Hi, we need our own stepper motor with a holding brake, for the lifting and cross axes of the handling units we build for a rental firm. Their units move from site to site and get hard use. When the emergency stop cuts the power, the load mustn't drop or rock, and a worn brake has to come off without opening the motor. We'd make 5,000 a year, at no more than 250 euros each to build. We're a normal mid-size motor works: turning, milling, grinding, presswork, winding and assembly here, and regular suppliers for castings, forgings, extrusions, sintered parts, plastics, rubber, springs, boards, magnets, plating and heat treatment.

It has to give 3 N m running up to 500 rpm, 3.5 N m at standstill, and reach 3,000 rpm on light returns, in 500 full steps a turn without feedback. Locked, it holds 4.5 N m. The shaft takes 100 N sideways anywhere on its length and 175 N along it either way, and must still lock under that. Air is 5 to 40 C, no fan, IP41. Keep the loss at standstill under 60 W, brake included, and the mass under 4.5 kg.

It must fit what the customer has. Flange: 85 mm square, pilot 60 h8 and 2 mm high, four 6.5 mm holes on a 70 mm square, M6 cap screws put in from the motor's side. Shaft: 12 h6, 30 mm long, 4 x 4 x 18 key. The body stays inside the 85 mm square, apart from connectors; overall it's at most 230 mm long and 130 mm high. The drives are five-phase, 2 A a phase, up to 130 V. The motor cable has a 12-pole M23 x 1 plug and must leave to the rear. The brake gets its own 24 V, plus or minus 10%, through a four-pole rectangular plug with a PG7 gland.

---

**1. What the numbers ask for**

- At a rotor radius of 23.9 mm, 3.5 N m is 146 N round the rotor.
- With 100 N at the shaft's tip and bearings 80 mm apart, the front bearing carries 100 x 119.5 / 80 = 149 N and the rear one 49 N. A 6201 bearing is rated at about 7 kN, so the 12 mm shaft sets the bearing size.
- The brake must hold 4.5 N m without play and close when power goes.

**2. The stator stack is the body**

A finned aluminium housing round the stator is the obvious layout. Inside 85 mm, a 3 mm wall would cut the stack's radius to 39.5 mm and leave 2.4 mm of steel behind the slot corners. It also costs another casting and a fitted bore. I clamp the bare, painted stack between two shields, which leaves 4.5 mm there. Five bands of square sheets, 2.5 mm thick at 11 mm pitch, form cooling fins in the corners. Four M4 tie screws pass through them. This choice serves the price first.

The shields, connection housing and rear cover are aluminium A380, about 0.5 kg together. In iron they would weigh about 1.3 kg and push the motor past 4.5 kg.

**3. Torque from two magnets**

Fifty rotor teeth and five phases give 7.2 / 10 = 0.72 degrees, or 500 steps. Ten poles carry four teeth each. From phase to phase the teeth shift by 1.44 degrees, a fifth of a pitch, so the magnets' pulls cancel.

One magnet between two 25 mm cores would spread the flux of its 1,220 mm2 face over twice the tooth length. I use two 3 mm neodymium rings and four 12.5 mm cores, with a 2 mm aluminium spacer in the middle. The shaft is non-magnetic stainless steel 303, so it doesn't short the magnets.

Each coil has 56 turns of 0.5 mm wire and 0.81 ohm. Ten coils at 2 A lose 32 W cold. With copper at 130 C that is 46 W, plus 9 W in the brake. Wire of 0.45 mm would bring the total to about 67 W, over the limit.

**4. Keeping a 0.1 mm air gap**

The stator's ends are ground to 80 h6 and stand in 80 JS7 registers. Each shield's register and 32 H6 bearing seat are bored in one chucking, coaxial within 0.02 mm. At the limits the register gives 0.017 mm off centre, the seat 0.014 and the position 0.010: 0.04 mm before bearing play, runout and magnetic pull. With those I estimate up to 0.08 mm, so this gap is the motor's tightest point.

**5. The shaft is fixed beside the brake**

Fixing the front bearing would put the stack's length tolerance of 0.25 mm either way into the brake's gap, more than its shim can take up (0.2 mm either way). So the rear bearing is fixed both ways, by shoulders and circlips, with a graded shim against end play. The front one slides under a 50 N wave spring, which takes up the stack's length.

**6. A brake that can't rock**

A spring-applied disc brake needs only about 320 N with two lined faces at 20 mm radius and a friction of 0.35. But its disc slides on a spline, and 0.1 mm of play at 8 mm radius is 0.7 degrees, a full step. I take a permanent-magnet brake, whose armature hangs on a flat spring riveted to it and screwed to the hub. At 4.5 N m each rivet passes 86 N. Even if only one arm beside each rivet takes it, the pull of 99 N runs 2.3 mm off the arm's middle: 99 / 3.2 + 99 x 2.3 x 6 / (0.4 x 8²) = 84 MPa. The 0.37 mm of preload and gap, over 13 mm between the heads, adds 3 x 193,000 x 0.4 x 0.37 / 13² = 507 MPa. Hard 301 yields near 1,000 MPa; fatigue at the holes is still to be worked out.

The magnet pulls the armature onto two ring poles that touch it over about 900 mm2 together. At 1.74 T that gives B2A/2μ0 = 1,080 N. Less up to 112 N of spring force, at 18 mm mean radius, 4.5 N m needs a friction of 0.26. The hardened, ground faces must therefore stay dry.

The brake stands outside, at the rear. Ahead of the wiring it would be better sheltered, but changing it would mean opening the motor. Its gap is set by a shim of 0.3 to 0.7 mm.

**7. Letting go on a poor supply**

The coil pushes the magnet's flux into a 0.25 mm bypass gap. At a fixed voltage the wire's section sets the ampere-turns: 870 turns of 0.236 mm wire and 43 ohm give 870 x 24 / 43 = 486. Hot and at 21.6 V, I estimate that 25 N of pull remains, or 61 N with every tolerance against it; the spring pulls with at least 66 N. That margin is thin. Too high a voltage would pull the armature on again, so supply and polarity matter.

**8. Twenty coil ends, one plug**

Joining the ends by hand means 15 sleeved joints a motor, 75,000 a year. Instead they are wrapped on pins in the rear insulator, and a ring board links opposite coils and leads to one keyed header.

A terminal box 20 mm high under the M23 socket would make the motor 135 mm high. The wiring room sits behind the rear shield instead, inside the 85 mm outline. It is open at both ends, so the harness is fitted on the bench and plugged in from the rear. An angled socket sends the cable rearward. The lowest contact is earth, and an M5 screw, sunk in the roof, takes an earth strap.

**9. Drips**

IP41 needs no lip seal on the shaft. Sponge gaskets close the housing, O-rings the connectors and the brake's seat, and resin the stack's registers. The bearings have rubbing seals all the same, to keep oil and grease off the brake.

**Making, at 5,000 a year**

- Four castings: die-cast with draft and cored holes, then machined at fits, joints and screw holes.
- 127 stator and 100 rotor sheets a motor: stamped in progressive dies. All three stator sheets share one window and one die.
- Insulators, bobbin and plug saddle: moulded in glass-filled polyamide.
- Shaft, hub and brake steel parts: turned; the shaft's seats and the friction faces ground.
- Brake shim and flat spring: stamped from hard strip. Gaskets: die-cut.
- Bought: bearings, magnets, circlips, wave spring, connectors, pins, seals, keys and screws.

**Assembly and service**

1. Bond the stack, push in insulators and pins, wind, and solder on the board.
2. Bond and grind the rotor unmagnetised, magnetise it, and press on the front bearing.
3. Fix the rear bearing in its shield, add the stator, then press in the rotor on a guide rod. Fit the shaft circlip, front shield and tie screws.
4. Set on the wired housing, mate the plug and screw on the cover.
5. Fit hub and armature, gauge them, choose the shim, slip the O-ring on the brake and screw it on.

To change the brake, prop the load and keep 24 V on the coil, since the magnet otherwise holds the armature with about 1 kN. Then take out three screws and draw the brake off; the hub comes off with one more. A new brake must be gauged and shimmed again.

**Check against the brief**

- 3 and 3.5 N m, 3,000 rpm: to be tested. Torque will fall at speed; 3,000 rpm is 2.5 kHz in 0.5 mm sheets.
- 500 steps: met.
- Holding 4.5 N m without rocking: to be tested, also after a hot run. The brake key has no tight fit in the model yet; its keyways need P9 and a key picked to fit them without play, since P9 alone can leave 0.019 mm on a standard h9 key, and 0.01 mm there is 0.1 degrees. Oil on the faces would bring it below target. A hanging load could then drop, so both bearings have rubbing seals instead of metal shields, and an O-ring seals the brake's seat in the cover.
- No drop at an emergency stop: not shown. How far the load falls before the brake grips must be worked out from the closing time and the buyer's load.
- Hard use and transport: to be tested, at shock levels to be asked of the buyer.
- 100 N sideways: the shaft bears it, with about 25 MPa at the 11.6 mm relief under the front bearing's rear edge. Even three times that, for the sharp corner, is well under 303's fatigue limit of about 240 MPa. Whether the rotor still clears the stator with every tolerance against it is to be tested.
- 175 N along: met, through the rear bearing's shoulders and circlips. On about 8 mm2 of the shaft circlip's groove it makes 22 MPa, a tenth of the steel's yield.
- Locking under these loads: to be tested. A forward pull above 50 N takes up end play and widens the brake's gap.
- Release from 21.6 to 26.4 V: to be tested. The pull at 26.4 V on a cold coil has yet to be calculated.
- Loss under 60 W: not shown. The windings take about 58 W with coils at 130 C and 26.4 V on the brake, which leaves 2 W for the drive's chopping losses. These are to be tested; if they are higher, the coils need thicker wire. Temperature in 40 C air: to be tested.
- Mass under 4.5 kg: met by estimate, under 4 kg.
- 230 x 130 mm: met, 204.6 x 114.7 mm. Body inside 85 mm square: met. On a pad level with the socket's, the earth screw's head would stand 3.4 mm above it. Its pad therefore lies 4.9 mm deeper, which leaves 1.5 mm for the strap's terminal. The roof and boss under it are lowered too, clear of the leads and the socket's seat.
- Flange, shaft, connectors, rearward cable: met. The brake's cable plug must be pulled off to get a straight key to the upper flange screw on its side. The earth strap leaves on that side too, so it goes on after that screw.
- IP41: to be tested.
- Brake off without opening the motor: met, with 24 V on its coil. Once the hub is off too, the cover's 43 mm passage lies open to the wiring room. It needs a service cap, which isn't in the model yet.
- 250 euros: not costed. The bare stack, the shared die and the ring board serve it.

design.py (build123d, millimetres) builds the pieces and their assembly, and ends with product, the parts list, where each made piece names the folder of its shop programs. Its other words: bodies: what moves as one, the first standing still; joins: how the copies of a body hold; joints: a tree, each at 0 in the pose drawn; stops: copies that meet at the end of a range; springs: their two ends; cables: drawn only; order: each copy with the way it comes from, and how far; show: about six seconds of the product at work; stands: false if it is held, hung or bolted down; mounted: what a wall, door or bench holds; in_place: wound, tied or threaded where it sits; carries: the load of its use; yearly: how many are made in a year; spec: the ratings, loads, sizes and flows of such a product; drives: what moves each axis; tools: tool points with their payload; tolerances: datums, sizes and fits that matter, by piece. Part 1 of 3:

FILE: design.py
"""Five-phase hybrid stepper motor, 85 mm flange, 2 A a phase, with a permanent-magnet holding brake.

Pieces on the motor's axis are drawn with z along it, rearward, and y up. Names that end in _AT are
distances behind the mounting face. Sections of turned pieces are lists of (radius, z).
"""
import math

from build123d import *


# ---- Flange and outline: 85 mm motor flange, four holes on a 70 mm square, pilot 60 h8
SIDE = 85
CORNER_R = 8
EAR = 8.5
MOUNT_SQUARE = 70
MOUNT_D = 6.5
PILOT_D = 60
PILOT_H = 2
OPENING_D = 25
NOTCH_R = 5.5  # about the mounting holes: room for the heads of M6 screws to ISO 4762
NOTCH = MOUNT_SQUARE / 2 - NOTCH_R  # from the axis to the walls of the corner notches
EDGE_R = 1.5
FRONT_L = 18
REAR_AT = 76.5
REAR_L = 20
HOUSING_AT = REAR_AT + REAR_L
HOUSING_L = 37
COVER_AT = HOUSING_AT + HOUSING_L
COVER_L = 6
COVER_END = COVER_AT + COVER_L

# ---- Shop allowances
STOCK = 0.5  # on cast faces that are machined
DRAFT = 1
LONG_DRAFT = 0.75
CORE_DRAFT = 2.5
LEAD = 0.5  # lead-in chamfer
BREAK = 0.3  # broken edge
PITCH = {2.5: 0.45, 3: 0.5, 4: 0.7, 5: 0.8}

# ---- Tie screws
TIE_R = 45
TIE_ANGLES = [33 + 90 * k for k in range(4)]
TIE_L = 85
TIE_THREAD = 10
TIE_HOLE = 4.3
TIE_TAP_DEPTH = 13.5
TIE_RELIEF = 4.5  # plain mouth of the tapped hole, in which the screw's thread runs out
POCKET_W = 10.6
POCKET_DEPTH = 3.5

# ---- Stator
SHEET = 0.5  # with its bonding varnish
STATOR_D = 83.2
BAND_D = 83.5
BAND_W = 14
FINS = 5
FIN_SHEETS = 5
GAP_SHEETS = 17
END_SHEETS = 5  # these stand in the shields' registers
REGISTER_D = 80  # JS7 in the shields on h6: it centres the rotor in the air gap
REGISTER_DEPTH = END_SHEETS * SHEET + 0.3
BORE_D = 48
POLES = 10
POLE_TEETH = 4
STEM_W = 7
SHOE_BACK = 26.8  # from the axis to the back of a pole shoe
YOKE = 35.3  # from the axis to the yoke's inner flats
STEP_ANGLE = 0.72
POLE_ANGLES = [360 / POLES * k for k in range(POLES)]
PHASES = 5
POLE_PHASES = [0, 2, 4, 3, 1] * 2  # in this order no slot's mouth is under 3.6 wide
POLE_SHIFTS = [2 * STEP_ANGLE * (phase - PHASES // 2) for phase in POLE_PHASES]  # a fifth of a tooth from phase to phase, so that the magnets' pulls cancel
STACK = (["End"] * END_SHEETS + ["Round"] * (GAP_SHEETS - END_SHEETS) + (["Fin"] * FIN_SHEETS + ["Round"] * GAP_SHEETS) * FINS)[:-END_SHEETS] + ["End"] * END_SHEETS
STACK_L = len(STACK) * SHEET  # gauged under the bonding press to +-0.25, with round sheets added or left out; the wave spring takes up the rest
STACK_AT = FRONT_L - END_SHEETS * SHEET
STACK_END = STACK_AT + STACK_L

# ---- Insulators, coils and ring board
LINER = 1.1
LINER_PLAY = 0.03
LINER_DRAFT = 0.5
LINER_L = STACK_L / 2 - 0.25
LINER_MOUTH = 2.8  # between the lips on two neighbouring shoes: the way of the winding needle, 2 across
PLATE = 1.2
COLLAR_H = 5.3
COLLAR_WALL = 1.5
GUARD_W = 14
GUARD_T = 1.3
GUARD_H = 4
POST = (2.4, 4.4, 7.5)  # the ring board's seats: thickness, width, height over the plate
PEG_R = 35.7
PEG_D = 2
PEG_H = 2.8
PEG_ANGLES = [72, 180, 324]  # unevenly spaced, so that the board goes on one way only
TERMINAL = (0.6, 7.5)  # the square pins round which the winding machine wraps the coils' ends
TERMINAL_HOLE = 0.76  # only their corners bite, so that the boss does not split
TERMINAL_BOSS = 2.6
TERMINAL_SUNK = 3
COIL_FROM = 28.25
COIL_TO = 33.85
COIL_WINDOW = 9.9
COIL_BUILD = (2.8, 4.8)  # thickness of the winding at the shoe and at the yoke; it leaves the needle a lane of 2.3 or more
COIL_WIRE = 0.5
COIL_OHMS = 0.81
PHASE_AMPS = 2
BOARD_D = 76
BOARD_HOLE = 43
BOARD_T = 1.6
BOARD_AT = STACK_END + PLATE + POST[2]
COIL_PAD = (35.4, 4)  # the terminal pins: along a pole, and to each side of it
HEADER_R = 27.5  # wire-to-board connector, 2 x 5 contacts at 2 mm
HEADER_PITCH = 2
HEADER_SIZE = (5, 11.9, 6.5)
HEADER_TAIL = 3.4
BOARD_DRILLS = (0.8, 1)  # for the header's tails and for the terminal pins
LEAD_PLUG_H = 7
LANES = [HEADER_R + HEADER_PITCH * (k - 2) for k in range(PHASES)]

# ---- Rotor
AIR_GAP = 0.1
ROTOR_D = BORE_D - 2 * AIR_GAP
TEETH = 50
TOOTH_ANGLE = 360 / TEETH
TOOTH_TIP = 0.4  # of a pitch
TOOTH_ROOT = 0.62
TOOTH_H = 1.2
CORE_SHEETS = 25
CORE_L = CORE_SHEETS * SHEET
MAGNET_D = 43
MAGNET_T = 3
SPACER_T = 2
ROTOR_L = 4 * CORE_L + 2 * MAGNET_T + SPACER_T
ROTOR_AT = STACK_AT + (STACK_L - ROTOR_L) / 2
ROTOR_END = ROTOR_AT + ROTOR_L
# A magnet's north face is at its z = 0. The second is turned over, so that the cores are N, S, S, N, as their teeth need.
MAGNETS = [(ROTOR_AT + CORE_L, False), (ROTOR_END - CORE_L - MAGNET_T, True)]  # start; turned over
SPACER_AT = ROTOR_AT + 2 * CORE_L + MAGNET_T
CORES = [(ROTOR_AT, False), (SPACER_AT - CORE_L, True), (SPACER_AT + SPACER_T, True), (ROTOR_END - CORE_L, False)]  # start; turned over
SEAT_D = 17  # its end is the rear bearing's abutment, 16.4 across
ROTOR_SHOULDER = (21, 2.5)
BOND = 0.06  # play of the bonded bores
TAB_W = 3
TAB_H = 1.2
RETAINER_D = 24
RETAINER_L = 4.5

# ---- Bearings 6201 and shaft: output 12 h6 with a key to DIN 6885
SHAFT_D = 12
SHAFT_OUT = 30
BEARING_D = 32
BEARING_W = 10
BEARING_RING = 18.4
BALL_D = 6
BEARING_FIT = 0.01  # k5 on the shaft, H6 in the shields
BEARING_SEAT_BAND = 0.016  # H6
BEARING_SEAT_ZONE = 0.02  # coaxial with the register, which is bored in the same chucking
FRONT_BEARING_AT = 4.5  # it floats, and the wave spring presses it rearward
REAR_BEARING_AT = 84.5  # next to the brake, and fixed both ways by shoulders and circlips
WAVE = (1.6, 0.4)  # working height and thickness of the wave spring: 3 high when free, 50 N
SHIM_T = 0.5
SHIM_GRADES = (0.45, 0.8, 0.05)  # thinnest, thickest, step: the rear bearing's shim is chosen to fill the room under its circlip to within a step
BORE_CLIP = (1.2, 3.2, 5.4, 2.5, 6.6)  # DIN 472, 32 x 1.2: thickness, width, lugs, plier holes, gap
BORE_GROOVE = (33.7, 1.3)
BORE_CLIP_AT = REAR_BEARING_AT - SHIM_T - BORE_CLIP[0]
SHAFT_CLIP = (1, 1.8, 3.3, 1.7, 3.3)  # DIN 471, 12 x 1, likewise
SHAFT_GROOVE = (11.5, 1.1)
SHAFT_CLIP_AT = REAR_BEARING_AT + BEARING_W
HUB_D = 38.5  # the shields' bearing hubs
SHIELD_WALL = 3.5
SHOULDER_D = 18
RELIEF_W = 1.1
RELIEF_DEPTH = 0.2
KEY = (18, 4, 2.5)  # length, width and height, depth of the keyway
KEY_AT = -17.5
KEY_FIT = 0.03  # keyway P9
TAIL_D = 10
TAIL_KEY = (14, 3, 1.8)
TAIL_TAP = (4, 7)  # thread and depth for the hub screw

# ---- Connection housing and rear cover
WALL = 4
ROOF = 37  # from the axis to the inside of the roof and of the centring ribs
SPIGOT_D = 75
SPIGOT_H = 3.5
SPIGOT_PLAY = 0.06
GASKET_T = 2  # sponge rubber: shut in between rim and spigot, it has no room to bulge
GASKET_SEAT = 1.3
GASKET_RIM = 1.7
GASKET_HOLE = 4.1
GASKET_BORE = SPIGOT_D - 0.4  # stretched over the spigot
JOIN_R = 43  # the four housing screws
JOIN_ANGLES = [57 + 90 * k for k in range(4)]
JOIN_BOSS = 9.8
CORNER_WALL = 40.5  # from the axis to the inside of the corner notches
JOIN_L = 45
JOIN_SINK = (7.4, 4)
JOIN_HOLE = 4.4
JOIN_TAP_DEPTH = 8.5
ARMATURE_ROOM = (49, 5)  # in the cover: diameter, and depth ahead of its joint face
COVER_COLLAR = (57, 8)  # round that room
BOSS_D = 8.2  # of the brake screws
BOSS_L = 12.5
SCREW_WAY = 4.8  # their ways past the armature
PASSAGE_D = 43
LUG_XY = (33.2, 12)  # the earth lug's screw, in a tab on the housing's wall
LUG_TAB = (9, 6.5)  # width and thickness
LUG_ANGLE = 135
PAD_Y = 41.7
PAD_SIZE = 28
PAD_R = 3.5
ROOF_HOLE_DEPTH = 8  # through the roof and its ribs
EARTH = (-23.4, 106.5)  # across, and behind the mounting face
EARTH_PAD_W = 12
EARTH_PAD_Y = SIDE / 2 - 5.7  # sunk, so that washer, head and 1.5 of strap terminal stay inside the outline
EARTH_TAP_DEPTH = 8.8  # the roof's tapped holes are blind, so that no water follows the threads
EARTH_DRILL = (4.2, 10.1)  # its core hole
SOCKET_TAP_DEPTH = 4.3
EARTH_BOSS = (30.2, 10.4)  # height and diameter
EARTH_CORE = (4, 4)  # the boss is cored from behind: diameter, and how near to the screw
EARTH_ROOF = (-27.4, 33.2, 13, 5.8)  # the lowered roof under the pad: left edge, underside, width, height
RIB_R = 3
SOCKET_RIB = 35.7  # from the axis to the ribs under the socket screws

# ---- Motor socket: a bought angled receptacle, M23 x 1, flange 25 square
SOCKET_AT = HOUSING_AT + 21
SOCKET_W = 25
SOCKET_H = 30.5
SOCKET_AXIS = SOCKET_H - SOCKET_W / 2
SOCKET_BEVEL = 3
SOCKET_FOOT = 1.5
SOCKET_HOLES = 19.8
SOCKET_HOLE_D = 2.8
SOCKET_CORNER_R = 2.5
SOCKET_FACE = 16.5  # from the foot's middle to the barrel's flange
FLUTE_R = 2.6
NECK_D = 16.8
SOCKET_SPIGOT = (20, 1.5)
SOCKET_PLAY = 0.15
SOCKET_SEAL = (22.8, 0.8)  # seat of an O-ring 20 x 1
RISER_D = 17.8
OUTLET_D = 14
BARREL_FLANGE = 1.5
BARREL_CORNERS = 33
BARREL_D = 21.5
BARREL_L = 20
BARREL_THREAD = (23, 1, 10, 19)  # diameter, pitch, from, to
BARREL_MOUTH = (19.4, 11)
CODING_KEY = (2, 1.2, 1)  # width, height, and how far inside the mouth it begins: it takes the plug 2.6 before the pins do
INSERT_D = 16
INSERT_RIM = (17.5, 2.5)
INSERT_L = 11
INSERT_PLAY = 0.1
INSERT_NOSE = 2.2
PIN_D = 1
PIN_SHANK = 2
PIN_SUNK = 3  # the contacts end this deep in the insert: 3.8 of creepage to the elbow
PINS = [(5.2, 270 + 40 * k) for k in range(9)] + [(1.9, 90 + 120 * k) for k in range(3)]  # radius, angle

# ---- Brake
RING_D = 60
RING_SUNK = 3
RING_AT = COVER_END - RING_SUNK  # the plane of both pole faces
RING_L = 4 + RING_SUNK
RING_LIP = (40, 4)  # the ring is the outer pole: bore and thickness
BRAKE_SEAL = (57.8, 1.8, 1.5)  # step in the ring's outer edge for an O-ring: diameter, length, cord; it seals with any shim
BRAKE_SHIM_T = 0.5  # between cover and ring, chosen from 0.3 to 0.7 in steps of 0.05 to set the brake's gap
BRAKE_D = 59.5
BRAKE_END = 171
BRAKE_STEP = (58, 1)
BRAKE_PLAY = 0.2  # in the ring's two seats: it moves a little in hardening
BRAKE_AT = RING_AT + RING_L - BRAKE_STEP[1]
BRAKE_L = BRAKE_END - BRAKE_AT
BRAKE_SCREW_R = 26
BRAKE_SCREW_L = 50
BRAKE_ANGLES = [90, 210, 330]
BRAKE_HOLE = 4.3
WASHER_T = 0.5
CUP_D = 45  # the inside of the brake, from here on
CUP_DEPTH = 23
BRAKE_MAGNET = (44, 3)
BRAKE_MAGNET_AT = BRAKE_AT + CUP_DEPTH - BRAKE_MAGNET[1]
POLE_L = BRAKE_MAGNET_AT - RING_AT
POLE_D = 34
POLE_BORE = (22, 4.5)
POLE_FLANGE = 5
POLE_EDGE = 0.15  # broken edges of the friction faces
POLE_TAP_DEPTH = 9
BYPASS = 0.25  # the gap through which the coil leads the magnet's flux
BUSH_D = 12
BUSH_SUNK = 1.5
BUSH_BORE = 5.5
SINK_D = 11.2
BOBBIN_L = 16.8
BOBBIN_WALL = 1
BOBBIN_PLAY = 0.2
BOBBIN_AT = BRAKE_MAGNET_AT - POLE_FLANGE - BOBBIN_L
BRAKE_GAP = 0.2
ARMATURE_D = 47
ARMATURE_T = 6
ARMATURE_AT = RING_AT - BRAKE_GAP - ARMATURE_T
SPRING_D = (27, 43)
SPRING_T = 0.4
SPRING_PRELOAD = 0.17  # the screws draw the flat spring down by this much, so that it holds the armature on the hub's shoulder
RIVET_R = 17.5
RIVET_D = 2.5
RIVET_HOLE = 2.6
RIVET_GRIP = 3
RIVET_ROOM = 5
HUB_SCREWS = [30, 150, 270]
HUB_THREAD = 2.5
ARMATURE_RIVETS = [90, 210, 330]
BRAKE_HUB_L = 18
BRAKE_HUB_NOSE = (16, 3.5)
BRAKE_HUB_SHOULDER = (24, SPRING_T + SPRING_PRELOAD)
BRAKE_HUB_D = 41.6
BRAKE_HUB_FLANGE = 3.6
BRAKE_HUB_BOSS = 18
BRAKE_HUB_PLAY = 0.02
GUIDE_PLAY = 0.1
KEYWAY_TOP = 6.4
BRAKE_HUB_END = ARMATURE_AT - BRAKE_HUB_SHOULDER[1] + BRAKE_HUB_NOSE[1]
BRAKE_HUB_AT = BRAKE_HUB_END - BRAKE_HUB_L
HUB_WASHER = (4.3, 15, 3)
TAIL_KEY_AT = BRAKE_HUB_AT + 1 + TAIL_KEY[0] / 2
SHAFT_END = BRAKE_HUB_END - 1  # short of the hub's end, so that the hub screw clamps

# ---- Brake plug: four-pole rectangular connector with a PG7 gland; heights are from the motor's axis
PLUG_AT = 153.5
PLUG_ANGLE = 150
SADDLE_TOP = 36
BASE_TOP = 39
BASE_OUTLINE = [(9.5, 6), (4.6, 14.3), (-4.6, 14.3), (-9.5, 6), (-9.5, -6), (-4.6, -14.3), (4.6, -14.3), (9.5, -6)]
BASE_HOLES = 22
BASE_SCREW_L = 16
BASE_TAP_TO = 22.2
SADDLE_BORE = 12
SADDLE_SEAL = (15.8, 1.2)  # seat of an O-ring 12 x 1.5
SADDLE_FLOOR = 31
LEAD_HOLE = 6
LEAD_BUSH = (3.8, 5.8)  # the saddle lines that hole
LEAD_GROOVE = (5, 1.5)  # cutter and depth: the leads lie in it while the coil goes in
LUG_AT = 32
PLUG_W = 16.5
PLUG_BEVEL = 2.6
PLUG_FROM = 48
PLUG_TOP = 63.5
PLUG_HEEL = (3, 2)  # bevel of the edge opposite the gland
PLUG_LEDGE = (8.5, 0.5)  # at its foot
PLUG_CODING = (2, 1)  # a rib in the base, so that plus and minus cannot be swapped
GLAND_AXIS = 56
GLAND_D = 14.8
GLAND_END = 19
PG7 = (12.5, 1.27)
NUT_AF = 13
NUT_AT = 22.8
NUT_H = 4.7


def polar(r, angle):
    return r * math.cos(math.radians(angle)), r * math.sin(math.radians(angle))


def circle_of(r, angles):
    return [polar(r, a) for a in angles]


def rotated(points, angle):
    c, s = polar(1, angle)
    return [(x * c - y * s, x * s + y * c) for x, y in points]


def slope(length, angle):
    return length * math.tan(math.radians(angle))


def section(points):
    """Half the section of a round feature, to be revolved about z."""
    with BuildSketch(Plane.XZ, mode=Mode.PRIVATE) as sketch:
        with BuildLine():
            Polyline(*points, close=True)
        make_face()
    return sketch.sketch


def ring_section(bore, outside, length, edge=BREAK):
    r, big = bore / 2, outside / 2
    return [(r + edge, 0), (big - edge, 0), (big, edge), (big, length - edge), (big - edge, length), (r + edge, length), (r, length - edge), (r, edge)]


def drafted(sketch, z, amount, angle):
    """The sketch, lifted to z and extruded; its walls lean in by the angle on the way."""
    way = math.copysign(1, amount)
    with BuildPart(mode=Mode.PRIVATE) as prism:
        extrude(Pos(0, 0, z) * sketch, amount=abs(amount), dir=(0, 0, way))
        draft(prism.faces().filter_by(Plane.XY, reverse=True), Plane((0, 0, z), z_dir=(0, 0, way)), angle)
    return prism.part


def circles_at(piece, z):
    """The piece's circular edges about its axis at that height, smallest first."""
    return piece.edges().filter_by(GeomType.CIRCLE).filter_by(lambda e: e.is_closed and (e.arc_center - Vector(0, 0, z)).length < 0.01).sort_by(SortBy.RADIUS)


def notched_outline(inset=0):
    """The square with four corner notches that shields, fins and housing share."""
    with BuildSketch(mode=Mode.PRIVATE) as sketch:
        Rectangle(SIDE - 2 * inset, SIDE - 2 * inset)
        with GridLocations(SIDE, SIDE, 2, 2):
            RectangleRounded(SIDE - 2 * (NOTCH - inset), SIDE - 2 * (NOTCH - inset), NOTCH_R + inset, mode=Mode.SUBTRACT)
        corners = [v for v in sketch.vertices() if max(abs(v.X), abs(v.Y)) > SIDE / 2 - inset - 0.01]
        fillet(corners, EDGE_R)
    return sketch.sketch


# ============================================================ Shields and housing

FRONT_FLOOR = FRONT_BEARING_AT - WAVE[0] - SHIM_T
FRONT_SEAT = [(0, -PILOT_H), (OPENING_D / 2 + BREAK, -PILOT_H), (OPENING_D / 2, BREAK - PILOT_H), (OPENING_D / 2, FRONT_FLOOR), ((BEARING_D + BEARING_FIT) / 2, FRONT_FLOOR),
              ((BEARING_D + BEARING_FIT) / 2, FRONT_BEARING_AT + BEARING_W), (BEARING_D / 2 + 2 * LEAD, FRONT_BEARING_AT + BEARING_W + 2 * LEAD), (0, FRONT_BEARING_AT + BEARING_W + 2 * LEAD)]
FRONT_HUB_END = FRONT_BEARING_AT + BEARING_W + LEAD
REGISTER_R = REGISTER_D / 2
ROOM_R = REGISTER_D / 2 - 0.7
REAR_HUB_FROM = 3
REAR_SEAT_FROM = REAR_HUB_FROM + LEAD
REAR_SEAT_TO = REAR_BEARING_AT + BEARING_W - REAR_AT
REAR_GROOVE_FROM = BORE_CLIP_AT - REAR_AT
SPIGOT_FIT_R = (SPIGOT_D - SPIGOT_PLAY) / 2
CORED_M4 = 3.1  # cored lead of a hole that is drilled afterwards
LOBE_R = 44  # pockets that core out the corner lobes beside and behind the screws
LOBE_D = 4.6
# the rear shield's cored holes: circle, angles, diameter, and depth from the front (+) or the rear (-)
REAR_CORES = [(TIE_R, TIE_ANGLES, CORED_M4, 10), (LOBE_R, JOIN_ANGLES, LOBE_D, 8.5), (JOIN_R, JOIN_ANGLES, CORED_M4, -9), (LOBE_R, TIE_ANGLES, LOBE_D, -3.5)]


def front_shield_casting():
    face, back = -STOCK, FRONT_L + STOCK
    seat = BEARING_D / 2 - STOCK
    hub_root = HUB_D / 2 + slope(FRONT_HUB_END - SHIELD_WALL, CORE_DRAFT)
    with BuildPart() as shield:
        with BuildSketch(Plane.XY.offset(EAR)):
            RectangleRounded(SIDE, SIDE, CORNER_R)
        extrude(amount=face - EAR, taper=DRAFT)
        chamfer(shield.faces().sort_by(Axis.Z)[0].edges(), STOCK + LEAD)
        add(drafted(notched_outline(), EAR, back - EAR, DRAFT))
        revolve(section([(0, face), (PILOT_D / 2 + STOCK + 0.1, face), (PILOT_D / 2 + STOCK, -PILOT_H), (0, -PILOT_H)]), Axis.Z)
        # room for the coil ends, round the bearing hub
        revolve(section([(ROOM_R, back), (ROOM_R - slope(back - SHIELD_WALL, CORE_DRAFT), SHIELD_WALL), (hub_root, SHIELD_WALL), (HUB_D / 2, FRONT_HUB_END), (seat, FRONT_HUB_END),
                         (seat - 0.3, FRONT_FLOOR + STOCK), (OPENING_D / 2 - STOCK, FRONT_FLOOR + STOCK), (OPENING_D / 2 - STOCK - 0.25, -PILOT_H), (0, -PILOT_H), (0, back)]), Axis.Z, mode=Mode.SUBTRACT)
        fillet(circles_at(shield, SHIELD_WALL), 1.5)
        fillet(circles_at(shield, FRONT_FLOOR + STOCK)[-1], 0.8)
        with BuildSketch(Plane.XY.offset(SHIELD_WALL - 1)):  # ribs
            with PolarLocations((HUB_D / 2 + ROOM_R) / 2, 4, 45):
                Rectangle(ROOM_R - HUB_D / 2 + 2, 3)
        extrude(amount=4.5, taper=2 * CORE_DRAFT)
        fillet(shield.edges(Select.NEW), 0.6)
        with BuildSketch(Plane.XY.offset(POCKET_DEPTH)):  # pockets for the tie screws' heads, open to the edge
            for k, angle in enumerate(TIE_ANGLES):
                with Locations(Location(polar(TIE_R, angle), 90 * k)), Locations((POCKET_W / 2, 0)):
                    SlotCenterToCenter(POCKET_W, POCKET_W - 0.4)
        extrude(amount=face - POCKET_DEPTH, taper=-CORE_DRAFT, mode=Mode.SUBTRACT)
        with BuildSketch(Plane.XY.offset(face)):  # cored mounting holes
            with GridLocations(MOUNT_SQUARE, MOUNT_SQUARE, 2, 2):
                Circle(MOUNT_D / 2 - 0.3)
        extrude(amount=EAR - face, taper=CORE_DRAFT, mode=Mode.SUBTRACT)
        with BuildSketch(Plane.XY.offset(back)):  # cored holes of the tie screws
            with Locations(*circle_of(TIE_R, TIE_ANGLES)):
                Circle(TIE_HOLE / 2 - 0.2)
        extrude(amount=POCKET_DEPTH - back, taper=2, mode=Mode.SUBTRACT)
        with BuildSketch(Plane.XY.offset(back)):
            with Locations(*circle_of(LOBE_R, JOIN_ANGLES)):
                Circle(LOBE_D / 2)
        extrude(amount=SHIELD_WALL - back, taper=CORE_DRAFT, mode=Mode.SUBTRACT)
    return shield.part


def make_front_shield():
    with BuildPart() as shield:
        add(front_shield_casting())
        revolve(section([(SIDE, 0), (PILOT_D / 2, 0), (PILOT_D / 2, LEAD - PILOT_H), (PILOT_D / 2 - 2 * LEAD, -PILOT_H - LEAD), (SIDE, -PILOT_H - LEAD)]), Axis.Z, mode=Mode.SUBTRACT)  # mounting face and pilot
        revolve(section([(0, FRONT_L - REGISTER_DEPTH), (REGISTER_R, FRONT_L - REGISTER_DEPTH), (REGISTER_R, FRONT_L - BREAK), (REGISTER_R + BREAK, FRONT_L), (SIDE, FRONT_L), (SIDE, FRONT_L + 1), (0, FRONT_L + 1)]),
                Axis.Z, mode=Mode.SUBTRACT)  # register of the stator
        revolve(section(FRONT_SEAT), Axis.Z, mode=Mode.SUBTRACT)
        with Locations(Plane.XY.rotated((180, 0, 0))), GridLocations(MOUNT_SQUARE, MOUNT_SQUARE, 2, 2):
            CounterSinkHole(MOUNT_D / 2, MOUNT_D / 2 + BREAK, counter_sink_angle=90)
        with Locations(*circle_of(TIE_R, TIE_ANGLES)):
            Hole(TIE_HOLE / 2)
    return shield.part


def spigot_blank(face, way):
    """The cast ring of a spigot, on a face that looks along way."""
    root, tip = face + way * STOCK, face + way * SPIGOT_H
    return section([(SPIGOT_D / 2 + STOCK + 0.1, root), (SPIGOT_D / 2 + STOCK, tip), (SPIGOT_D / 2 - 2, tip), (SPIGOT_D / 2 - 2.2, root)])


def spigot_stock(face, way):
    """What the lathe takes off that face and its spigot."""
    tip = face + way * SPIGOT_H
    return section([(SIDE, face), (SPIGOT_FIT_R, face), (SPIGOT_FIT_R, tip - way * LEAD), (SPIGOT_FIT_R - 2 * LEAD, tip + way * LEAD), (SIDE, tip + way * LEAD)])


def rear_shield_casting():
    face, back, floor = -STOCK, REAR_L + STOCK, REAR_L - SHIELD_WALL
    seat = BEARING_D / 2 - STOCK
    hub_root = HUB_D / 2 + slope(floor - REAR_HUB_FROM, CORE_DRAFT)
    with BuildPart() as shield:
        add(drafted(notched_outline(), face, back - face, LONG_DRAFT))
        revolve(spigot_blank(REAR_L, 1), Axis.Z)
        # room for the coil ends and the ring board, round the bearing hub
        revolve(section([(ROOM_R, face), (ROOM_R - slope(floor - face, CORE_DRAFT), floor), (hub_root, floor), (HUB_D / 2, REAR_HUB_FROM), (seat, REAR_HUB_FROM), (seat - 0.7, REAR_SEAT_TO - STOCK),
                         (OPENING_D / 2 + 0.2, REAR_SEAT_TO - STOCK), (OPENING_D / 2, back), (0, back), (0, face)]), Axis.Z, mode=Mode.SUBTRACT)
        fillet([*circles_at(shield, floor), *circles_at(shield, back)[1:], circles_at(shield, REAR_SEAT_TO - STOCK)[-1]], 0.8)
        for r, angles, d, depth in REAR_CORES:
            with BuildSketch(Plane.XY.offset(face if depth > 0 else back)):
                with Locations(*circle_of(r, angles)):
                    Circle(d / 2)
            extrude(amount=depth, taper=CORE_DRAFT, mode=Mode.SUBTRACT)
        with BuildSketch(Plane.XY.offset(back)):  # window of the header
            with Locations((0, HEADER_R)):
                RectangleRounded(HEADER_SIZE[0] + 3, HEADER_SIZE[1] + 1, 1)
        extrude(amount=floor - back, taper=-CORE_DRAFT, mode=Mode.SUBTRACT)
    return shield.part


def make_rear_shield():
    seat = (BEARING_D + BEARING_FIT) / 2
    with BuildPart() as shield:
        add(rear_shield_casting())
        revolve(section([(0, REGISTER_DEPTH), (REGISTER_R, REGISTER_DEPTH), (REGISTER_R, BREAK), (REGISTER_R + BREAK, 0), (SIDE, 0), (SIDE, -1), (0, -1)]), Axis.Z, mode=Mode.SUBTRACT)  # register of the stator
        revolve(section([(0, REAR_SEAT_TO), (seat, REAR_SEAT_TO), (seat, REAR_SEAT_FROM), (seat + 2 * LEAD, REAR_SEAT_FROM - 2 * LEAD), (0, REAR_SEAT_FROM - 2 * LEAD)]), Axis.Z, mode=Mode.SUBTRACT)  # bearing seat
        with BuildSketch(Plane.XY.offset(REAR_GROOVE_FROM)):  # groove of the circlip
            Circle(BORE_GROOVE[0] / 2)
        extrude(amount=BORE_GROOVE[1], mode=Mode.SUBTRACT)
        revolve(spigot_stock(REAR_L, 1), Axis.Z, mode=Mode.SUBTRACT)
        with Locations(Plane.XY.rotated((180, 0, 0))), Locations(*circle_of(TIE_R, [-a for a in TIE_ANGLES])):
            CounterBoreHole(2, TIE_HOLE / 2, TIE_RELIEF, TIE_TAP_DEPTH)
        with Locations(Plane.XY.offset(REAR_L)), Locations(*circle_of(JOIN_R, JOIN_ANGLES)):
            Hole(2, JOIN_TAP_DEPTH)
    return shield.part


EARTH_Z = EARTH[1] - HOUSING_AT
HOUSING_MID = HOUSING_L / 2  # where the die's two cores meet
HOUSING_ENDS = [(0, 1), (HOUSING_L, -1)]  # each joint face, and the way in from it
LUG_SEAT = HOUSING_MID + LUG_TAB[1]


def housing_room():
    """The inside of the housing: an even wall, a thicker roof, screw bosses, and five ribs that centre it on the spigots."""
    with BuildSketch(mode=Mode.PRIVATE) as sketch:
        with PolarLocations(0, 2, 0, 180):
            Rectangle(SIDE, 2 * (NOTCH - WALL))
        Rectangle(2 * CORNER_WALL, 2 * CORNER_WALL, rotation=45)
        with Locations((0, ROOF)):
            Rectangle(SIDE - 2 * WALL, ROOF + SIDE / 2 - WALL, align=(Align.CENTER, Align.MAX), mode=Mode.INTERSECT)
        with Locations(*circle_of(JOIN_R, JOIN_ANGLES)):
            Circle(JOIN_BOSS / 2, mode=Mode.SUBTRACT)
        with Locations(*circle_of(ROOF + RIB_R, (0, 180, 270)), *[(side * SOCKET_HOLES / 2, SOCKET_RIB + RIB_R) for side in (-1, 1)]):
            Circle(RIB_R, mode=Mode.SUBTRACT)
        fillet(sketch.vertices(), 2.2)
    return [drafted(sketch.sketch, end - way * STOCK, way * (HOUSING_MID + STOCK), 1.5) for end, way in HOUSING_ENDS]


def housing_casting():
    with BuildPart() as housing:
        add(drafted(notched_outline(), -STOCK, HOUSING_L + 2 * STOCK, LONG_DRAFT))
        add(housing_room(), mode=Mode.SUBTRACT)
        with BuildSketch(Plane.XY.offset(HOUSING_MID)):  # lowered roof under the earth screw's pad
            with Locations(EARTH_ROOF[:2]):
                RectangleRounded(EARTH_ROOF[2], EARTH_ROOF[3], 1, align=(Align.MIN, Align.MIN))
        extrude(amount=-HOUSING_MID, taper=DRAFT)
        with BuildSketch(Plane.XY.offset(HOUSING_MID)):  # boss of the earth screw, clear of the rear shield's spigot
            with Locations((EARTH[0], EARTH_BOSS[0])):
                Circle(EARTH_BOSS[1] / 2)
        extrude(amount=SPIGOT_H + 2 * LEAD - HOUSING_MID, taper=DRAFT)
        with BuildSketch(Plane.XY.offset(HOUSING_MID)):  # and its core
            with Locations((EARTH[0], EARTH_BOSS[0])):
                Circle(EARTH_CORE[0] / 2)
        extrude(amount=EARTH_Z + EARTH_CORE[1] - HOUSING_MID, taper=1.5, mode=Mode.SUBTRACT)
        for end, way in HOUSING_ENDS:
            face = end - way * STOCK
            add(drafted(notched_outline(GASKET_RIM), face, way * (GASKET_SEAT + STOCK), CORE_DRAFT), mode=Mode.SUBTRACT)  # seat of the gasket
            with BuildSketch(Plane.XY.offset(HOUSING_MID)):  # holes of the housing screws
                with Locations(*circle_of(JOIN_R, JOIN_ANGLES)):
                    Circle(JOIN_HOLE / 2)
            extrude(amount=face - HOUSING_MID, taper=-1.5, mode=Mode.SUBTRACT)
        with BuildSketch(Plane.XY.offset(HOUSING_MID)):  # tab of the earth lug
            with Locations(LUG_XY):
                Circle(LUG_TAB[0] / 2)
                Rectangle(SIDE / 2 - WALL / 2 - LUG_XY[0], LUG_TAB[0], align=(Align.MIN, Align.CENTER))
        extrude(amount=LUG_TAB[1], taper=2 * DRAFT)
    return housing.part


ROOF_PLANE = Plane((0, PAD_Y, SOCKET_AT - HOUSING_AT), x_dir=(1, 0, 0), z_dir=(0, 1, 0))  # its y points to the front
EARTH_ON_ROOF = (EARTH[0], SOCKET_AT - EARTH[1])
EARTH_PLANE = ROOF_PLANE.offset(EARTH_PAD_Y - PAD_Y)


def make_housing():
    """Open at both ends, so that it is wired on the bench and plugged to the winding before the cover goes on."""
    with BuildPart() as housing:
        add(housing_casting())
        for end, way in HOUSING_ENDS:  # face and register
            steps = [(0, SPIGOT_H + LEAD), (SPIGOT_D / 2, SPIGOT_H + LEAD), (SPIGOT_D / 2, GASKET_SEAT + BREAK), (SPIGOT_D / 2 + GASKET_SEAT + BREAK, 0), (SIDE, 0), (SIDE, -1), (0, -1)]
            revolve(section([(r, end + way * depth) for r, depth in steps]), Axis.Z, mode=Mode.SUBTRACT)
        with Locations((*LUG_XY, LUG_SEAT)):
            Hole(2, LUG_TAB[1])
        with BuildSketch(ROOF_PLANE):  # pad of the socket
            RectangleRounded(PAD_SIZE, PAD_SIZE, PAD_R)
        extrude(amount=1, mode=Mode.SUBTRACT)
        with BuildSketch(EARTH_PLANE):  # sunk pad of the earth screw, open to the corner notch
            with Locations((EARTH[0] + EARTH_PAD_W / 2 - SIDE / 4, EARTH_ON_ROOF[1])):
                SlotOverall(SIDE / 2, EARTH_PAD_W)
        extrude(amount=SIDE / 2 + 1 - EARTH_PAD_Y, mode=Mode.SUBTRACT)
        with Locations(ROOF_PLANE):
            CounterBoreHole((SOCKET_SPIGOT[0] + SOCKET_PLAY) / 2, SOCKET_SEAL[0] / 2, SOCKET_SEAL[1], ROOF_HOLE_DEPTH)
            with GridLocations(SOCKET_HOLES, SOCKET_HOLES, 2, 2):
                Hole(1.25, SOCKET_TAP_DEPTH)
        with Locations(EARTH_PLANE), Locations(EARTH_ON_ROOF):
            CounterBoreHole(EARTH_DRILL[0] / 2, 2.5, EARTH_TAP_DEPTH, EARTH_DRILL[1])
    return housing.part


RING_SEAT_R = (RING_D + BRAKE_PLAY) / 2
RING_SEAT_Z = COVER_L - RING_SUNK - BRAKE_SHIM_T
COVER_INSET = 0.5  # flush with the housing's drafted sides


def cover_casting():
    face, seat, floor = -STOCK, RING_SEAT_Z + STOCK, -ARMATURE_ROOM[1]
    room = ARMATURE_ROOM[0] / 2
    with BuildPart() as cover:
        add(drafted(notched_outline(COVER_INSET), face, COVER_L - face, 2 * DRAFT))
        fillet(cover.faces().sort_by(Axis.Z)[-1].edges(), 0.6)
        revolve(spigot_blank(0, -1), Axis.Z)
        with BuildSketch(Plane.XY.offset(-COVER_COLLAR[1])):
            Circle(COVER_COLLAR[0] / 2)
        extrude(amount=COVER_COLLAR[1] + face, taper=-CORE_DRAFT)
        with BuildSketch(Plane.XY.offset(-BOSS_L)):
            with Locations(*circle_of(BRAKE_SCREW_R, BRAKE_ANGLES)):
                Circle(BOSS_D / 2)
        extrude(amount=BOSS_L + face, taper=-1.5)
        fillet(cover.edges().filter_by_position(Axis.Z, face, face).filter_by(lambda edge: Vector(edge.center().X, edge.center().Y).length < SPIGOT_D / 2), 0.8)
        # way of the brake hub, room of the armature, and seat of the brake ring
        revolve(section([(0, -COVER_COLLAR[1]), (PASSAGE_D / 2, -COVER_COLLAR[1]), (PASSAGE_D / 2 + 0.1, floor), (room, floor), (room + slope(seat - floor, CORE_DRAFT), seat),
                         (RING_D / 2 - STOCK, seat), (RING_D / 2 - STOCK + 0.1, COVER_L), (0, COVER_L)]), Axis.Z, mode=Mode.SUBTRACT)
        fillet([circles_at(cover, floor)[-1], circles_at(cover, seat)[-1]], 0.5)
        with BuildSketch(Plane.XY.offset(floor)):
            with PolarLocations(BRAKE_SCREW_R - SCREW_WAY / 2, len(BRAKE_ANGLES), BRAKE_ANGLES[0]):
                SlotCenterToCenter(SCREW_WAY, SCREW_WAY)
        extrude(amount=seat - floor, taper=-1.5, mode=Mode.SUBTRACT)
        for d, to in ((JOIN_HOLE, face), (JOIN_SINK[0], COVER_L)):  # the housing screws' holes and the seats of their heads
            with BuildSketch(Plane.XY.offset(COVER_L - JOIN_SINK[1])):
                with Locations(*circle_of(JOIN_R, JOIN_ANGLES)):
                    Circle(d / 2)
            extrude(amount=to - COVER_L + JOIN_SINK[1], taper=-2 * DRAFT, mode=Mode.SUBTRACT)
    return cover.part


def make_rear_cover():
    """Closes the connection housing and carries the brake."""
    with BuildPart() as cover:
        add(cover_casting())
        revolve(spigot_stock(0, -1), Axis.Z, mode=Mode.SUBTRACT)
        revolve(section([(0, RING_SEAT_Z), (RING_SEAT_R, RING_SEAT_Z), (RING_SEAT_R, COVER_L - LEAD), (RING_SEAT_R + LEAD, COVER_L), (0, COVER_L)]), Axis.Z, mode=Mode.SUBTRACT)
        with Locations(*circle_of(BRAKE_SCREW_R, BRAKE_ANGLES)):
            Hole(2)
    return cover.part


def make_housing_gasket():
    with BuildPart() as gasket:
        with BuildSketch():
            add(notched_outline(GASKET_RIM + 0.2))
            Circle(GASKET_BORE / 2, mode=Mode.SUBTRACT)
            with Locations(*circle_of(JOIN_R, JOIN_ANGLES)):
                Circle(GASKET_HOLE / 2, mode=Mode.SUBTRACT)
        extrude(amount=GASKET_T)
    return gasket.part


# ============================================================ Stator


def tooth(angle, tip_r, root_r):
    """The four corners of one trapezoidal tooth, anticlockwise."""
    tip, root = TOOTH_ANGLE * TOOTH_TIP / 2, TOOTH_ANGLE * TOOTH_ROOT / 2
    return [(root_r, angle - root), (tip_r, angle - tip), (tip_r, angle + tip), (root_r, angle + root)]


def pole_teeth(k):
    return [POLE_ANGLES[k] + POLE_SHIFTS[k] + TOOTH_ANGLE * (n - (POLE_TEETH - 1) / 2) for n in range(POLE_TEETH)]


def tooth_grooves():
    """The grooves between the teeth of all poles; each runs a little into the bore."""
    grooves = []
    for k in range(POLES):
        teeth = [tooth(a, BORE_D / 2, BORE_D / 2 + TOOTH_H) for a in pole_teeth(k)]
        for a, b in zip(teeth, teeth[1:]):
            grooves.append([polar(*p) for p in ((BORE_D / 2 - 1, a[2][1]), a[2], a[3], b[0], b[1], (BORE_D / 2 - 1, b[1][1]))])
    return grooves


def winding_slot(k):
    """The slot between pole k and the next one, with its mouth into the bore."""
    def flank(pole, side):
        edge = pole_teeth(pole)[-1 if side > 0 else 0] + side * TOOTH_ANGLE * TOOTH_TIP / 2 - POLE_ANGLES[pole]
        return rotated([polar(BORE_D / 2 - 1, edge), (SHOE_BACK, slope(SHOE_BACK, edge)), (SHOE_BACK, side * STEM_W / 2), (YOKE, side * STEM_W / 2)], POLE_ANGLES[pole])

    corner = polar(YOKE / math.cos(math.pi / POLES), POLE_ANGLES[k] + 180 / POLES)
    return flank(k, 1) + [corner] + flank((k + 1) % POLES, -1)[::-1]


def stator_window():
    """Bore, tooth grooves and winding slots, the same in all stator sheets."""
    with BuildSketch(mode=Mode.PRIVATE) as sketch:
        Circle(BORE_D / 2)
        for outline in tooth_grooves() + [winding_slot(k) for k in range(POLES)]:
            Polygon(*outline, align=None)
    return sketch.sketch


def make_end_sheet():
    with BuildPart() as sheet:
        with BuildSketch():
            Circle(REGISTER_D / 2)
            add(stator_window(), mode=Mode.SUBTRACT)
        extrude(amount=SHEET)
    return sheet.part


def make_round_sheet():
    with BuildPart() as sheet:
        with BuildSketch():
            with PolarLocations(0, 2, 0, 180):  # four bands stay where the fins' punch does not cut
                Rectangle(SIDE, BAND_W)
            Circle(BAND_D / 2, mode=Mode.INTERSECT)
            Circle(STATOR_D / 2)
            add(stator_window(), mode=Mode.SUBTRACT)
        extrude(amount=SHEET)
    return sheet.part


def make_fin_sheet():
    with BuildPart() as sheet:
        with BuildSketch() as flat:
            add(notched_outline())
            with PolarLocations(0, 2, 0, 180):
                Rectangle(SIDE + 2, BAND_W, mode=Mode.SUBTRACT)
            fillet([v for v in flat.vertices() if abs(min(abs(v.X), abs(v.Y)) - BAND_W / 2) < 0.01 and max(abs(v.X), abs(v.Y)) > BAND_D / 2], 1)
            Circle(BAND_D / 2)
            with Locations(*circle_of(TIE_R, TIE_ANGLES)):
                Circle(TIE_HOLE / 2, mode=Mode.SUBTRACT)
            add(stator_window(), mode=Mode.SUBTRACT)
        extrude(amount=SHEET)
    return sheet.part


def slot_lining(inset, mouth=0):
    """A winding slot along x, made smaller by inset; with a mouth it is open towards the bore."""
    half = 180 / POLES
    back, stem, yoke = SHOE_BACK + inset, STEM_W / 2 + inset, YOKE - inset
    side = rotated([(back, stem), (yoke, stem)], -half)
    if mouth:
        lip = (back - mouth / 2 * math.sin(math.radians(half))) / math.cos(math.radians(half))
        side = [(BORE_D / 2, -mouth / 2), (lip, -mouth / 2)] + side
    else:
        side = [(back / math.cos(math.radians(half)), 0)] + side
    with BuildSketch(mode=Mode.PRIVATE) as sketch:
        Polygon(*side, (yoke / math.cos(math.radians(half)), 0), *[(x, -y) for x, y in side[::-1] if y], align=None)
    return sketch.sketch

def liner_room():
    """The room for the wire inside one slot liner."""
    return drafted(slot_lining(LINER_PLAY + LINER, LINER_MOUTH), PLATE, -PLATE - LINER_L - 1, LINER_DRAFT)


def coil_pads(pole):
    """Where the two terminal pins of a coil come through the ring board."""
    return rotated([(COIL_PAD[0], side * COIL_PAD[1]) for side in (-1, 1)], POLE_ANGLES[pole])


TERMINAL_SPOTS = [xy for pole in range(POLES) for xy in coil_pads(pole)]
TERMINAL_FLOOR = PLATE + COLLAR_H - TERMINAL_SUNK


def make_insulator():
    collar = YOKE - LINER
    with BuildPart() as insulator:
        with BuildSketch():  # end plate, on the stack's face
            RegularPolygon(collar + COLLAR_WALL, POLES, major_radius=False, rotation=180 / POLES)
            RegularPolygon(SHOE_BACK - 0.3, POLES, major_radius=False, rotation=180 / POLES, mode=Mode.SUBTRACT)
        extrude(amount=PLATE)
        with PolarLocations(0, POLES, 180 / POLES):  # slot liners
            add(drafted(slot_lining(LINER_PLAY), 0, -LINER_L, LINER_DRAFT))
            add(liner_room(), mode=Mode.SUBTRACT)
        with BuildSketch(Plane.XY.offset(PLATE)):  # collar round the coil ends
            RegularPolygon(collar + COLLAR_WALL, POLES, major_radius=False, rotation=180 / POLES)
        extrude(amount=COLLAR_H, taper=DRAFT)
        with BuildSketch(Plane.XY.offset(PLATE)):
            RegularPolygon(collar + 0.1, POLES, major_radius=False, rotation=180 / POLES)
        extrude(amount=COLLAR_H, taper=-DRAFT, mode=Mode.SUBTRACT)
        with BuildSketch(Plane.XY.offset(PLATE)):  # guards that keep the coil ends out of the bore
            with PolarLocations(SHOE_BACK - 0.25 + GUARD_T / 2, POLES):
                Rectangle(GUARD_T, GUARD_W)
        extrude(amount=GUARD_H, taper=DRAFT)
        with BuildSketch():  # bosses of the terminal pins
            with Locations(*TERMINAL_SPOTS):
                Circle(TERMINAL_BOSS / 2)
        extrude(amount=PLATE + COLLAR_H, taper=DRAFT)
        with Locations(Plane.XY.offset(PLATE + COLLAR_H)), Locations(*TERMINAL_SPOTS):
            Hole(TERMINAL_HOLE / 2, TERMINAL_SUNK)
        with BuildSketch():  # seats of the ring board
            with Locations(*[Location(polar(PEG_R, angle), angle) for angle in PEG_ANGLES]):
                Rectangle(POST[0], POST[1])
        extrude(amount=PLATE + POST[2], taper=LINER_DRAFT)
        with BuildSketch(Plane.XY.offset(PLATE + POST[2])):  # and its pegs
            with Locations(*circle_of(PEG_R, PEG_ANGLES)):
                Circle(PEG_D / 2)
        extrude(amount=PEG_H, taper=DRAFT)
    return insulator.part


def make_terminal_pin():
    side, length = TERMINAL
    with BuildPart() as pin:
        Box(side, side, length, align=(Align.CENTER, Align.CENTER, Align.MIN))
        chamfer(pin.edges().filter_by(Axis.Z, reverse=True), 0.2)
    return pin.part


def make_coil():
    """56 turns round one pole, which lies along x."""
    length = STACK_L + 2 * PLATE
    with BuildPart() as coil:
        for at, build in zip((COIL_FROM, COIL_TO), COIL_BUILD):
            with BuildSketch(Plane.YZ.offset(at)):
                RectangleRounded(COIL_WINDOW + 2 * build, length + 2 * build, build)
        loft()
        with BuildSketch(Plane.YZ.offset(COIL_FROM)):
            Rectangle(COIL_WINDOW, length)
        extrude(amount=COIL_TO - COIL_FROM, mode=Mode.SUBTRACT)
    return coil.part


PEG_SLOT = PEG_D + 0.2


def board_outline():
    with BuildSketch(mode=Mode.PRIVATE) as sketch:
        Circle(BOARD_D / 2)
        Circle(BOARD_HOLE / 2, mode=Mode.SUBTRACT)
        for angle in PEG_ANGLES:
            with Locations(Location(polar(PEG_R + 2, angle), angle)):
                SlotCenterToCenter(4, PEG_SLOT, mode=Mode.SUBTRACT)
    return sketch.sketch


def make_ring_board():
    with BuildPart() as board:
        extrude(board_outline(), amount=BOARD_T)
        with Locations((0, HEADER_R)), GridLocations(HEADER_PITCH, HEADER_PITCH, 2, PHASES):
            Hole(BOARD_DRILLS[0] / 2)
        with Locations(*TERMINAL_SPOTS):
            Hole(BOARD_DRILLS[1] / 2)
    return board.part


def make_header():
    w, length, h = HEADER_SIZE
    with BuildPart() as header:
        Box(w, length, h, align=(Align.CENTER, Align.CENTER, Align.MIN))
        with BuildSketch(Plane.XY.offset(1.5)):
            Rectangle(w - 1, length - 1)
            with Locations((w / 2, 0)):
                Rectangle(2, 3)  # keyway
        extrude(amount=h, mode=Mode.SUBTRACT)
        with BuildSketch(Plane.XY.offset(-HEADER_TAIL)):
            with GridLocations(HEADER_PITCH, HEADER_PITCH, 2, PHASES):
                Rectangle(0.5, 0.5)
        extrude(amount=HEADER_TAIL + 5)
    return header.part


def make_lead_plug():
    w, length, _ = HEADER_SIZE
    with BuildPart() as plug:
        with BuildSketch():
            Rectangle(w - 1.04, length - 1.04)
            with Locations((w / 2 - 0.5, 0)):
                Rectangle(1, 2.9)  # key
            with GridLocations(HEADER_PITCH, HEADER_PITCH, 2, PHASES):
                Rectangle(0.46, 0.5, mode=Mode.SUBTRACT)
        extrude(amount=LEAD_PLUG_H - 1.5)
        with BuildSketch(Plane.XY.offset(LEAD_PLUG_H - 1.5)):
            Rectangle(w, length)
        extrude(amount=1.5)
    return plug.part


# ============================================================ Rotor

JOURNAL_R = (SHAFT_D + BEARING_FIT) / 2
SHOULDER_AT = FRONT_BEARING_AT + BEARING_W
PLAIN_R = SHAFT_D / 2 - 0.03  # behind the circlip: the bearing slides over it
SHAFT_GROOVE_AT = SHAFT_CLIP_AT + SHAFT_CLIP[0] - SHAFT_GROOVE[1]
SHAFT_FRONT = [(SHAFT_D / 2 - LEAD, -SHAFT_OUT), (SHAFT_D / 2, LEAD - SHAFT_OUT), (SHAFT_D / 2, FRONT_BEARING_AT - 1), (JOURNAL_R, FRONT_BEARING_AT), (JOURNAL_R, SHOULDER_AT)]
SHAFT_SHOULDERS = [(SHOULDER_D / 2 - BREAK, SHOULDER_AT), (SHOULDER_D / 2, SHOULDER_AT + BREAK), (SHOULDER_D / 2, ROTOR_AT - ROTOR_SHOULDER[1]), (ROTOR_SHOULDER[0] / 2 - BREAK, ROTOR_AT - ROTOR_SHOULDER[1]),
                   (ROTOR_SHOULDER[0] / 2, ROTOR_AT - ROTOR_SHOULDER[1] + BREAK), (ROTOR_SHOULDER[0] / 2, ROTOR_AT)]
SHAFT_REAR = [(SEAT_D / 2, ROTOR_AT), (SEAT_D / 2, REAR_BEARING_AT - BREAK), (SEAT_D / 2 - BREAK, REAR_BEARING_AT), (JOURNAL_R, REAR_BEARING_AT), (JOURNAL_R, SHAFT_CLIP_AT), (PLAIN_R, SHAFT_CLIP_AT),
              (PLAIN_R, BRAKE_HUB_AT), (TAIL_D / 2, BRAKE_HUB_AT), (TAIL_D / 2, SHAFT_END - LEAD), (TAIL_D / 2 - LEAD, SHAFT_END)]
# reliefs at the shoulders, and the circlip's groove: diameter, from, width
SHAFT_GROOVES = [(SHAFT_D - 2 * RELIEF_DEPTH, SHOULDER_AT - RELIEF_W, RELIEF_W), (SEAT_D - 2 * RELIEF_DEPTH, ROTOR_AT, RELIEF_W), (SHAFT_D - 2 * RELIEF_DEPTH, REAR_BEARING_AT, RELIEF_W),
                 (SHAFT_GROOVE[0], SHAFT_GROOVE_AT, SHAFT_GROOVE[1]), (TAIL_D - 2 * RELIEF_DEPTH, BRAKE_HUB_AT, RELIEF_W)]
# keyways: middle, length, width, height of the floor over the axis; the long one takes the rotor sheets' tabs
KEYWAYS = [(KEY_AT, KEY[0], KEY[1] - KEY_FIT, SHAFT_D / 2 - KEY[2]), (TAIL_KEY_AT, TAIL_KEY[0], TAIL_KEY[1], TAIL_D / 2 - TAIL_KEY[2]),
           ((ROTOR_AT + REAR_BEARING_AT) / 2, REAR_BEARING_AT - ROTOR_AT + 4, TAB_W + BOND, SEAT_D / 2 - TAB_H - 0.15)]
CENTRE_MARK = 1.2  # in the output end
CENTRE_HOLE = 5


def make_shaft():
    with BuildPart() as shaft:
        revolve(section([(0, -SHAFT_OUT), *SHAFT_FRONT, *SHAFT_SHOULDERS, *SHAFT_REAR, (0, SHAFT_END)]), Axis.Z)
        for d, at, width in SHAFT_GROOVES:
            revolve(section([(d / 2, at), (SHOULDER_D, at), (SHOULDER_D, at + width), (d / 2, at + width)]), Axis.Z, mode=Mode.SUBTRACT)
        for d, end, way in ((CENTRE_MARK, -SHAFT_OUT, 1), (CENTRE_HOLE, SHAFT_END, -1)):
            revolve(section([(0, end), (d / 2, end), (0, end + way * slope(d / 2, 60))]), Axis.Z, mode=Mode.SUBTRACT)
        with Locations((0, 0, SHAFT_END)):
            Hole(TAIL_TAP[0] / 2, TAIL_TAP[1])
        for at, length, width, floor in KEYWAYS:
            with BuildSketch(Plane((0, floor, at), x_dir=(0, 0, 1), z_dir=(0, 1, 0))):
                SlotOverall(length, width)
            extrude(amount=SHOULDER_D, mode=Mode.SUBTRACT)
    return shaft.part


def rotor_teeth():
    """The tab stands a quarter pitch beside a tooth: a core that is turned over is offset by half a pitch."""
    return [tooth(90 + TOOTH_ANGLE * (k + 0.25), ROTOR_D / 2, ROTOR_D / 2 - TOOTH_H) for k in range(TEETH)]


def make_rotor_sheet():
    with BuildPart() as sheet:
        with BuildSketch():
            with BuildLine():
                teeth = rotor_teeth()
                for (root, tip, tip_end, root_end), following in zip(teeth, teeth[1:] + teeth[:1]):
                    RadiusArc(polar(*tip), polar(*tip_end), -ROTOR_D / 2)
                    Polyline(polar(*tip_end), polar(*root_end), polar(*following[0]), polar(*following[1]))
            make_face()
            Circle((SEAT_D + BOND) / 2, mode=Mode.SUBTRACT)
            with Locations((0, SEAT_D / 2)):
                Rectangle(TAB_W, 2 * TAB_H)
        extrude(amount=SHEET)
    return sheet.part


def make_rotor_magnet():
    with BuildPart() as magnet:
        revolve(section(ring_section(SEAT_D + 0.1, MAGNET_D, MAGNET_T)), Axis.Z)
    return magnet.part


SPACER_SECTION = ring_section(SEAT_D + BOND, MAGNET_D, SPACER_T)
RETAINER_SECTION = ring_section(SEAT_D + BOND, RETAINER_D, RETAINER_L, LEAD)


def make_stack_spacer():
    with BuildPart() as spacer:
        revolve(section(SPACER_SECTION), Axis.Z)
    return spacer.part


def make_rotor_collar():
    with BuildPart() as collar:
        revolve(section(RETAINER_SECTION), Axis.Z)
    return collar.part


def make_bearing_inner_ring():
    with BuildPart() as ring:
        revolve(section(ring_section(SHAFT_D, BEARING_RING, BEARING_W)), Axis.Z)
        with Locations((0, 0, BEARING_W / 2)):  # raceway
            Torus((SHAFT_D + BEARING_D) / 4, BALL_D / 2 + 0.02, mode=Mode.SUBTRACT)
    return ring.part


def make_bearing_outer_ring():
    """With its balls and two rubbing seals, whose lips are not drawn."""
    with BuildPart() as ring:
        revolve(section(ring_section(BEARING_RING + 0.1, BEARING_D, BEARING_W, 0.5)), Axis.Z)
        with Locations((0, 0, 0), (0, 0, BEARING_W)):
            Cylinder(BEARING_D / 2 - 2.2, 0.6, mode=Mode.SUBTRACT)
        with Locations((0, 0, BEARING_W / 2)), PolarLocations((SHAFT_D + BEARING_D) / 4, 7):
            Sphere(BALL_D / 2)
    return ring.part


def make_wave_spring():
    wave, thickness = (WAVE[0] - WAVE[1]) / 2, WAVE[1]
    rims = [Edge.make_spline([(*polar(d / 2, a), wave + wave * math.cos(math.radians(3 * a))) for a in range(0, 360, 10)], periodic=True) for d in (26.4, 31.6)]
    with BuildPart() as spring:
        extrude(Face.make_surface_from_curves(*rims), amount=thickness, dir=(0, 0, 1))
    return spring.part


def flat_ring(bore, outside, thickness):
    with BuildPart() as ring:
        with BuildSketch():
            Circle(outside / 2)
            Circle(bore / 2, mode=Mode.SUBTRACT)
        extrude(amount=thickness)
    return ring.part


def make_bearing_shim():
    return flat_ring(OPENING_D, BEARING_D - 0.2, SHIM_T)


def make_bore_circlip():
    thickness, width, lug, hole, gap = BORE_CLIP
    outer = BORE_GROOVE[0] / 2
    reach, across = outer - lug + hole, gap / 2 + hole  # a plier hole from the middle of the ring, and of the gap
    turn = math.degrees(math.asin(across / reach))
    with BuildPart() as ring:
        with BuildSketch() as flat:
            Circle(outer + width)
            with Locations((0, -0.2 * width)):  # off centre: the ring thins towards its lugs
                Circle(outer - 0.8 * width, mode=Mode.SUBTRACT)
            with Locations(Rot(0, 0, turn)), Locations((-gap / 4, -outer)):
                Rectangle(2 * hole + gap / 2, 2 * lug)
            mirror(about=Plane.YZ)
            Circle(outer, mode=Mode.INTERSECT)
            Rectangle(gap, 2 * outer, align=(Align.CENTER, Align.MAX), mode=Mode.SUBTRACT)
            fillet(flat.vertices(), 0.2 * width)
            with Locations(*circle_of(reach, (270 - turn, 270 + turn))):
                Circle(hole / 2, mode=Mode.SUBTRACT)
        extrude(amount=thickness)
    return ring.part


def make_shaft_circlip():
    thickness, width, lug, hole, gap = SHAFT_CLIP
    inner, across = SHAFT_GROOVE[0] / 2, gap / 2 + hole
    with BuildPart() as ring:
        with BuildSketch() as flat:
            with Locations((0, 0.2 * width)):
                Circle(inner + 0.8 * width)
            with Locations((-across, -0.6 * inner), (across, -0.6 * inner)):
                Rectangle(2 * hole, inner + lug, align=(Align.CENTER, Align.MAX))
            Circle(inner + lug, mode=Mode.INTERSECT)
            Circle(inner, mode=Mode.SUBTRACT)
            Rectangle(gap, inner + 2 * lug, align=(Align.CENTER, Align.MAX), mode=Mode.SUBTRACT)
            fillet(flat.vertices(), 0.15 * width)
            down = math.sqrt((inner + lug - hole) ** 2 - across**2)
            with Locations((-across, -down), (across, -down)):
                Circle(hole / 2, mode=Mode.SUBTRACT)
        extrude(amount=thickness)
    return ring.part


def parallel_key(length, width, _):
    with BuildPart() as key:
        with BuildSketch():
            SlotOverall(length, width)
        extrude(amount=width)
        chamfer(key.edges().group_by(Axis.Z)[0] + key.edges().group_by(Axis.Z)[-1], 0.2)
    return key.part


def make_output_key():
    return parallel_key(*KEY)


def make_brake_key():
    return parallel_key(*TAIL_KEY)


# ============================================================ Brake

STEP_R = BRAKE_STEP[0] / 2
RING_OUTSIDE = [(BRAKE_SEAL[0] / 2 - POLE_EDGE, 0), (BRAKE_SEAL[0] / 2, POLE_EDGE), (BRAKE_SEAL[0] / 2, BRAKE_SEAL[1]), (RING_D / 2 - POLE_EDGE, BRAKE_SEAL[1]),
                (RING_D / 2, BRAKE_SEAL[1] + POLE_EDGE), (RING_D / 2, RING_L)]
RING_INSIDE = [(STEP_R + BREAK, RING_L), (STEP_R, RING_L - BREAK), (STEP_R, RING_L - BRAKE_STEP[1]), (CUP_D / 2, RING_L - BRAKE_STEP[1]), (CUP_D / 2, RING_LIP[1]), (RING_LIP[0] / 2, RING_LIP[1]),
               (RING_LIP[0] / 2, POLE_EDGE), (RING_LIP[0] / 2 + POLE_EDGE, 0)]
BRAKE_EDGE = 0.8
CUP_OUTSIDE = [(STEP_R - BRAKE_PLAY / 2 - BREAK, 0), (STEP_R - BRAKE_PLAY / 2, BREAK), (STEP_R - BRAKE_PLAY / 2, BRAKE_STEP[1] + 0.1), (BRAKE_D / 2, BRAKE_STEP[1] + 0.1), (BRAKE_D / 2, BRAKE_L - BRAKE_EDGE),
               (BRAKE_D / 2 - BRAKE_EDGE, BRAKE_L)]
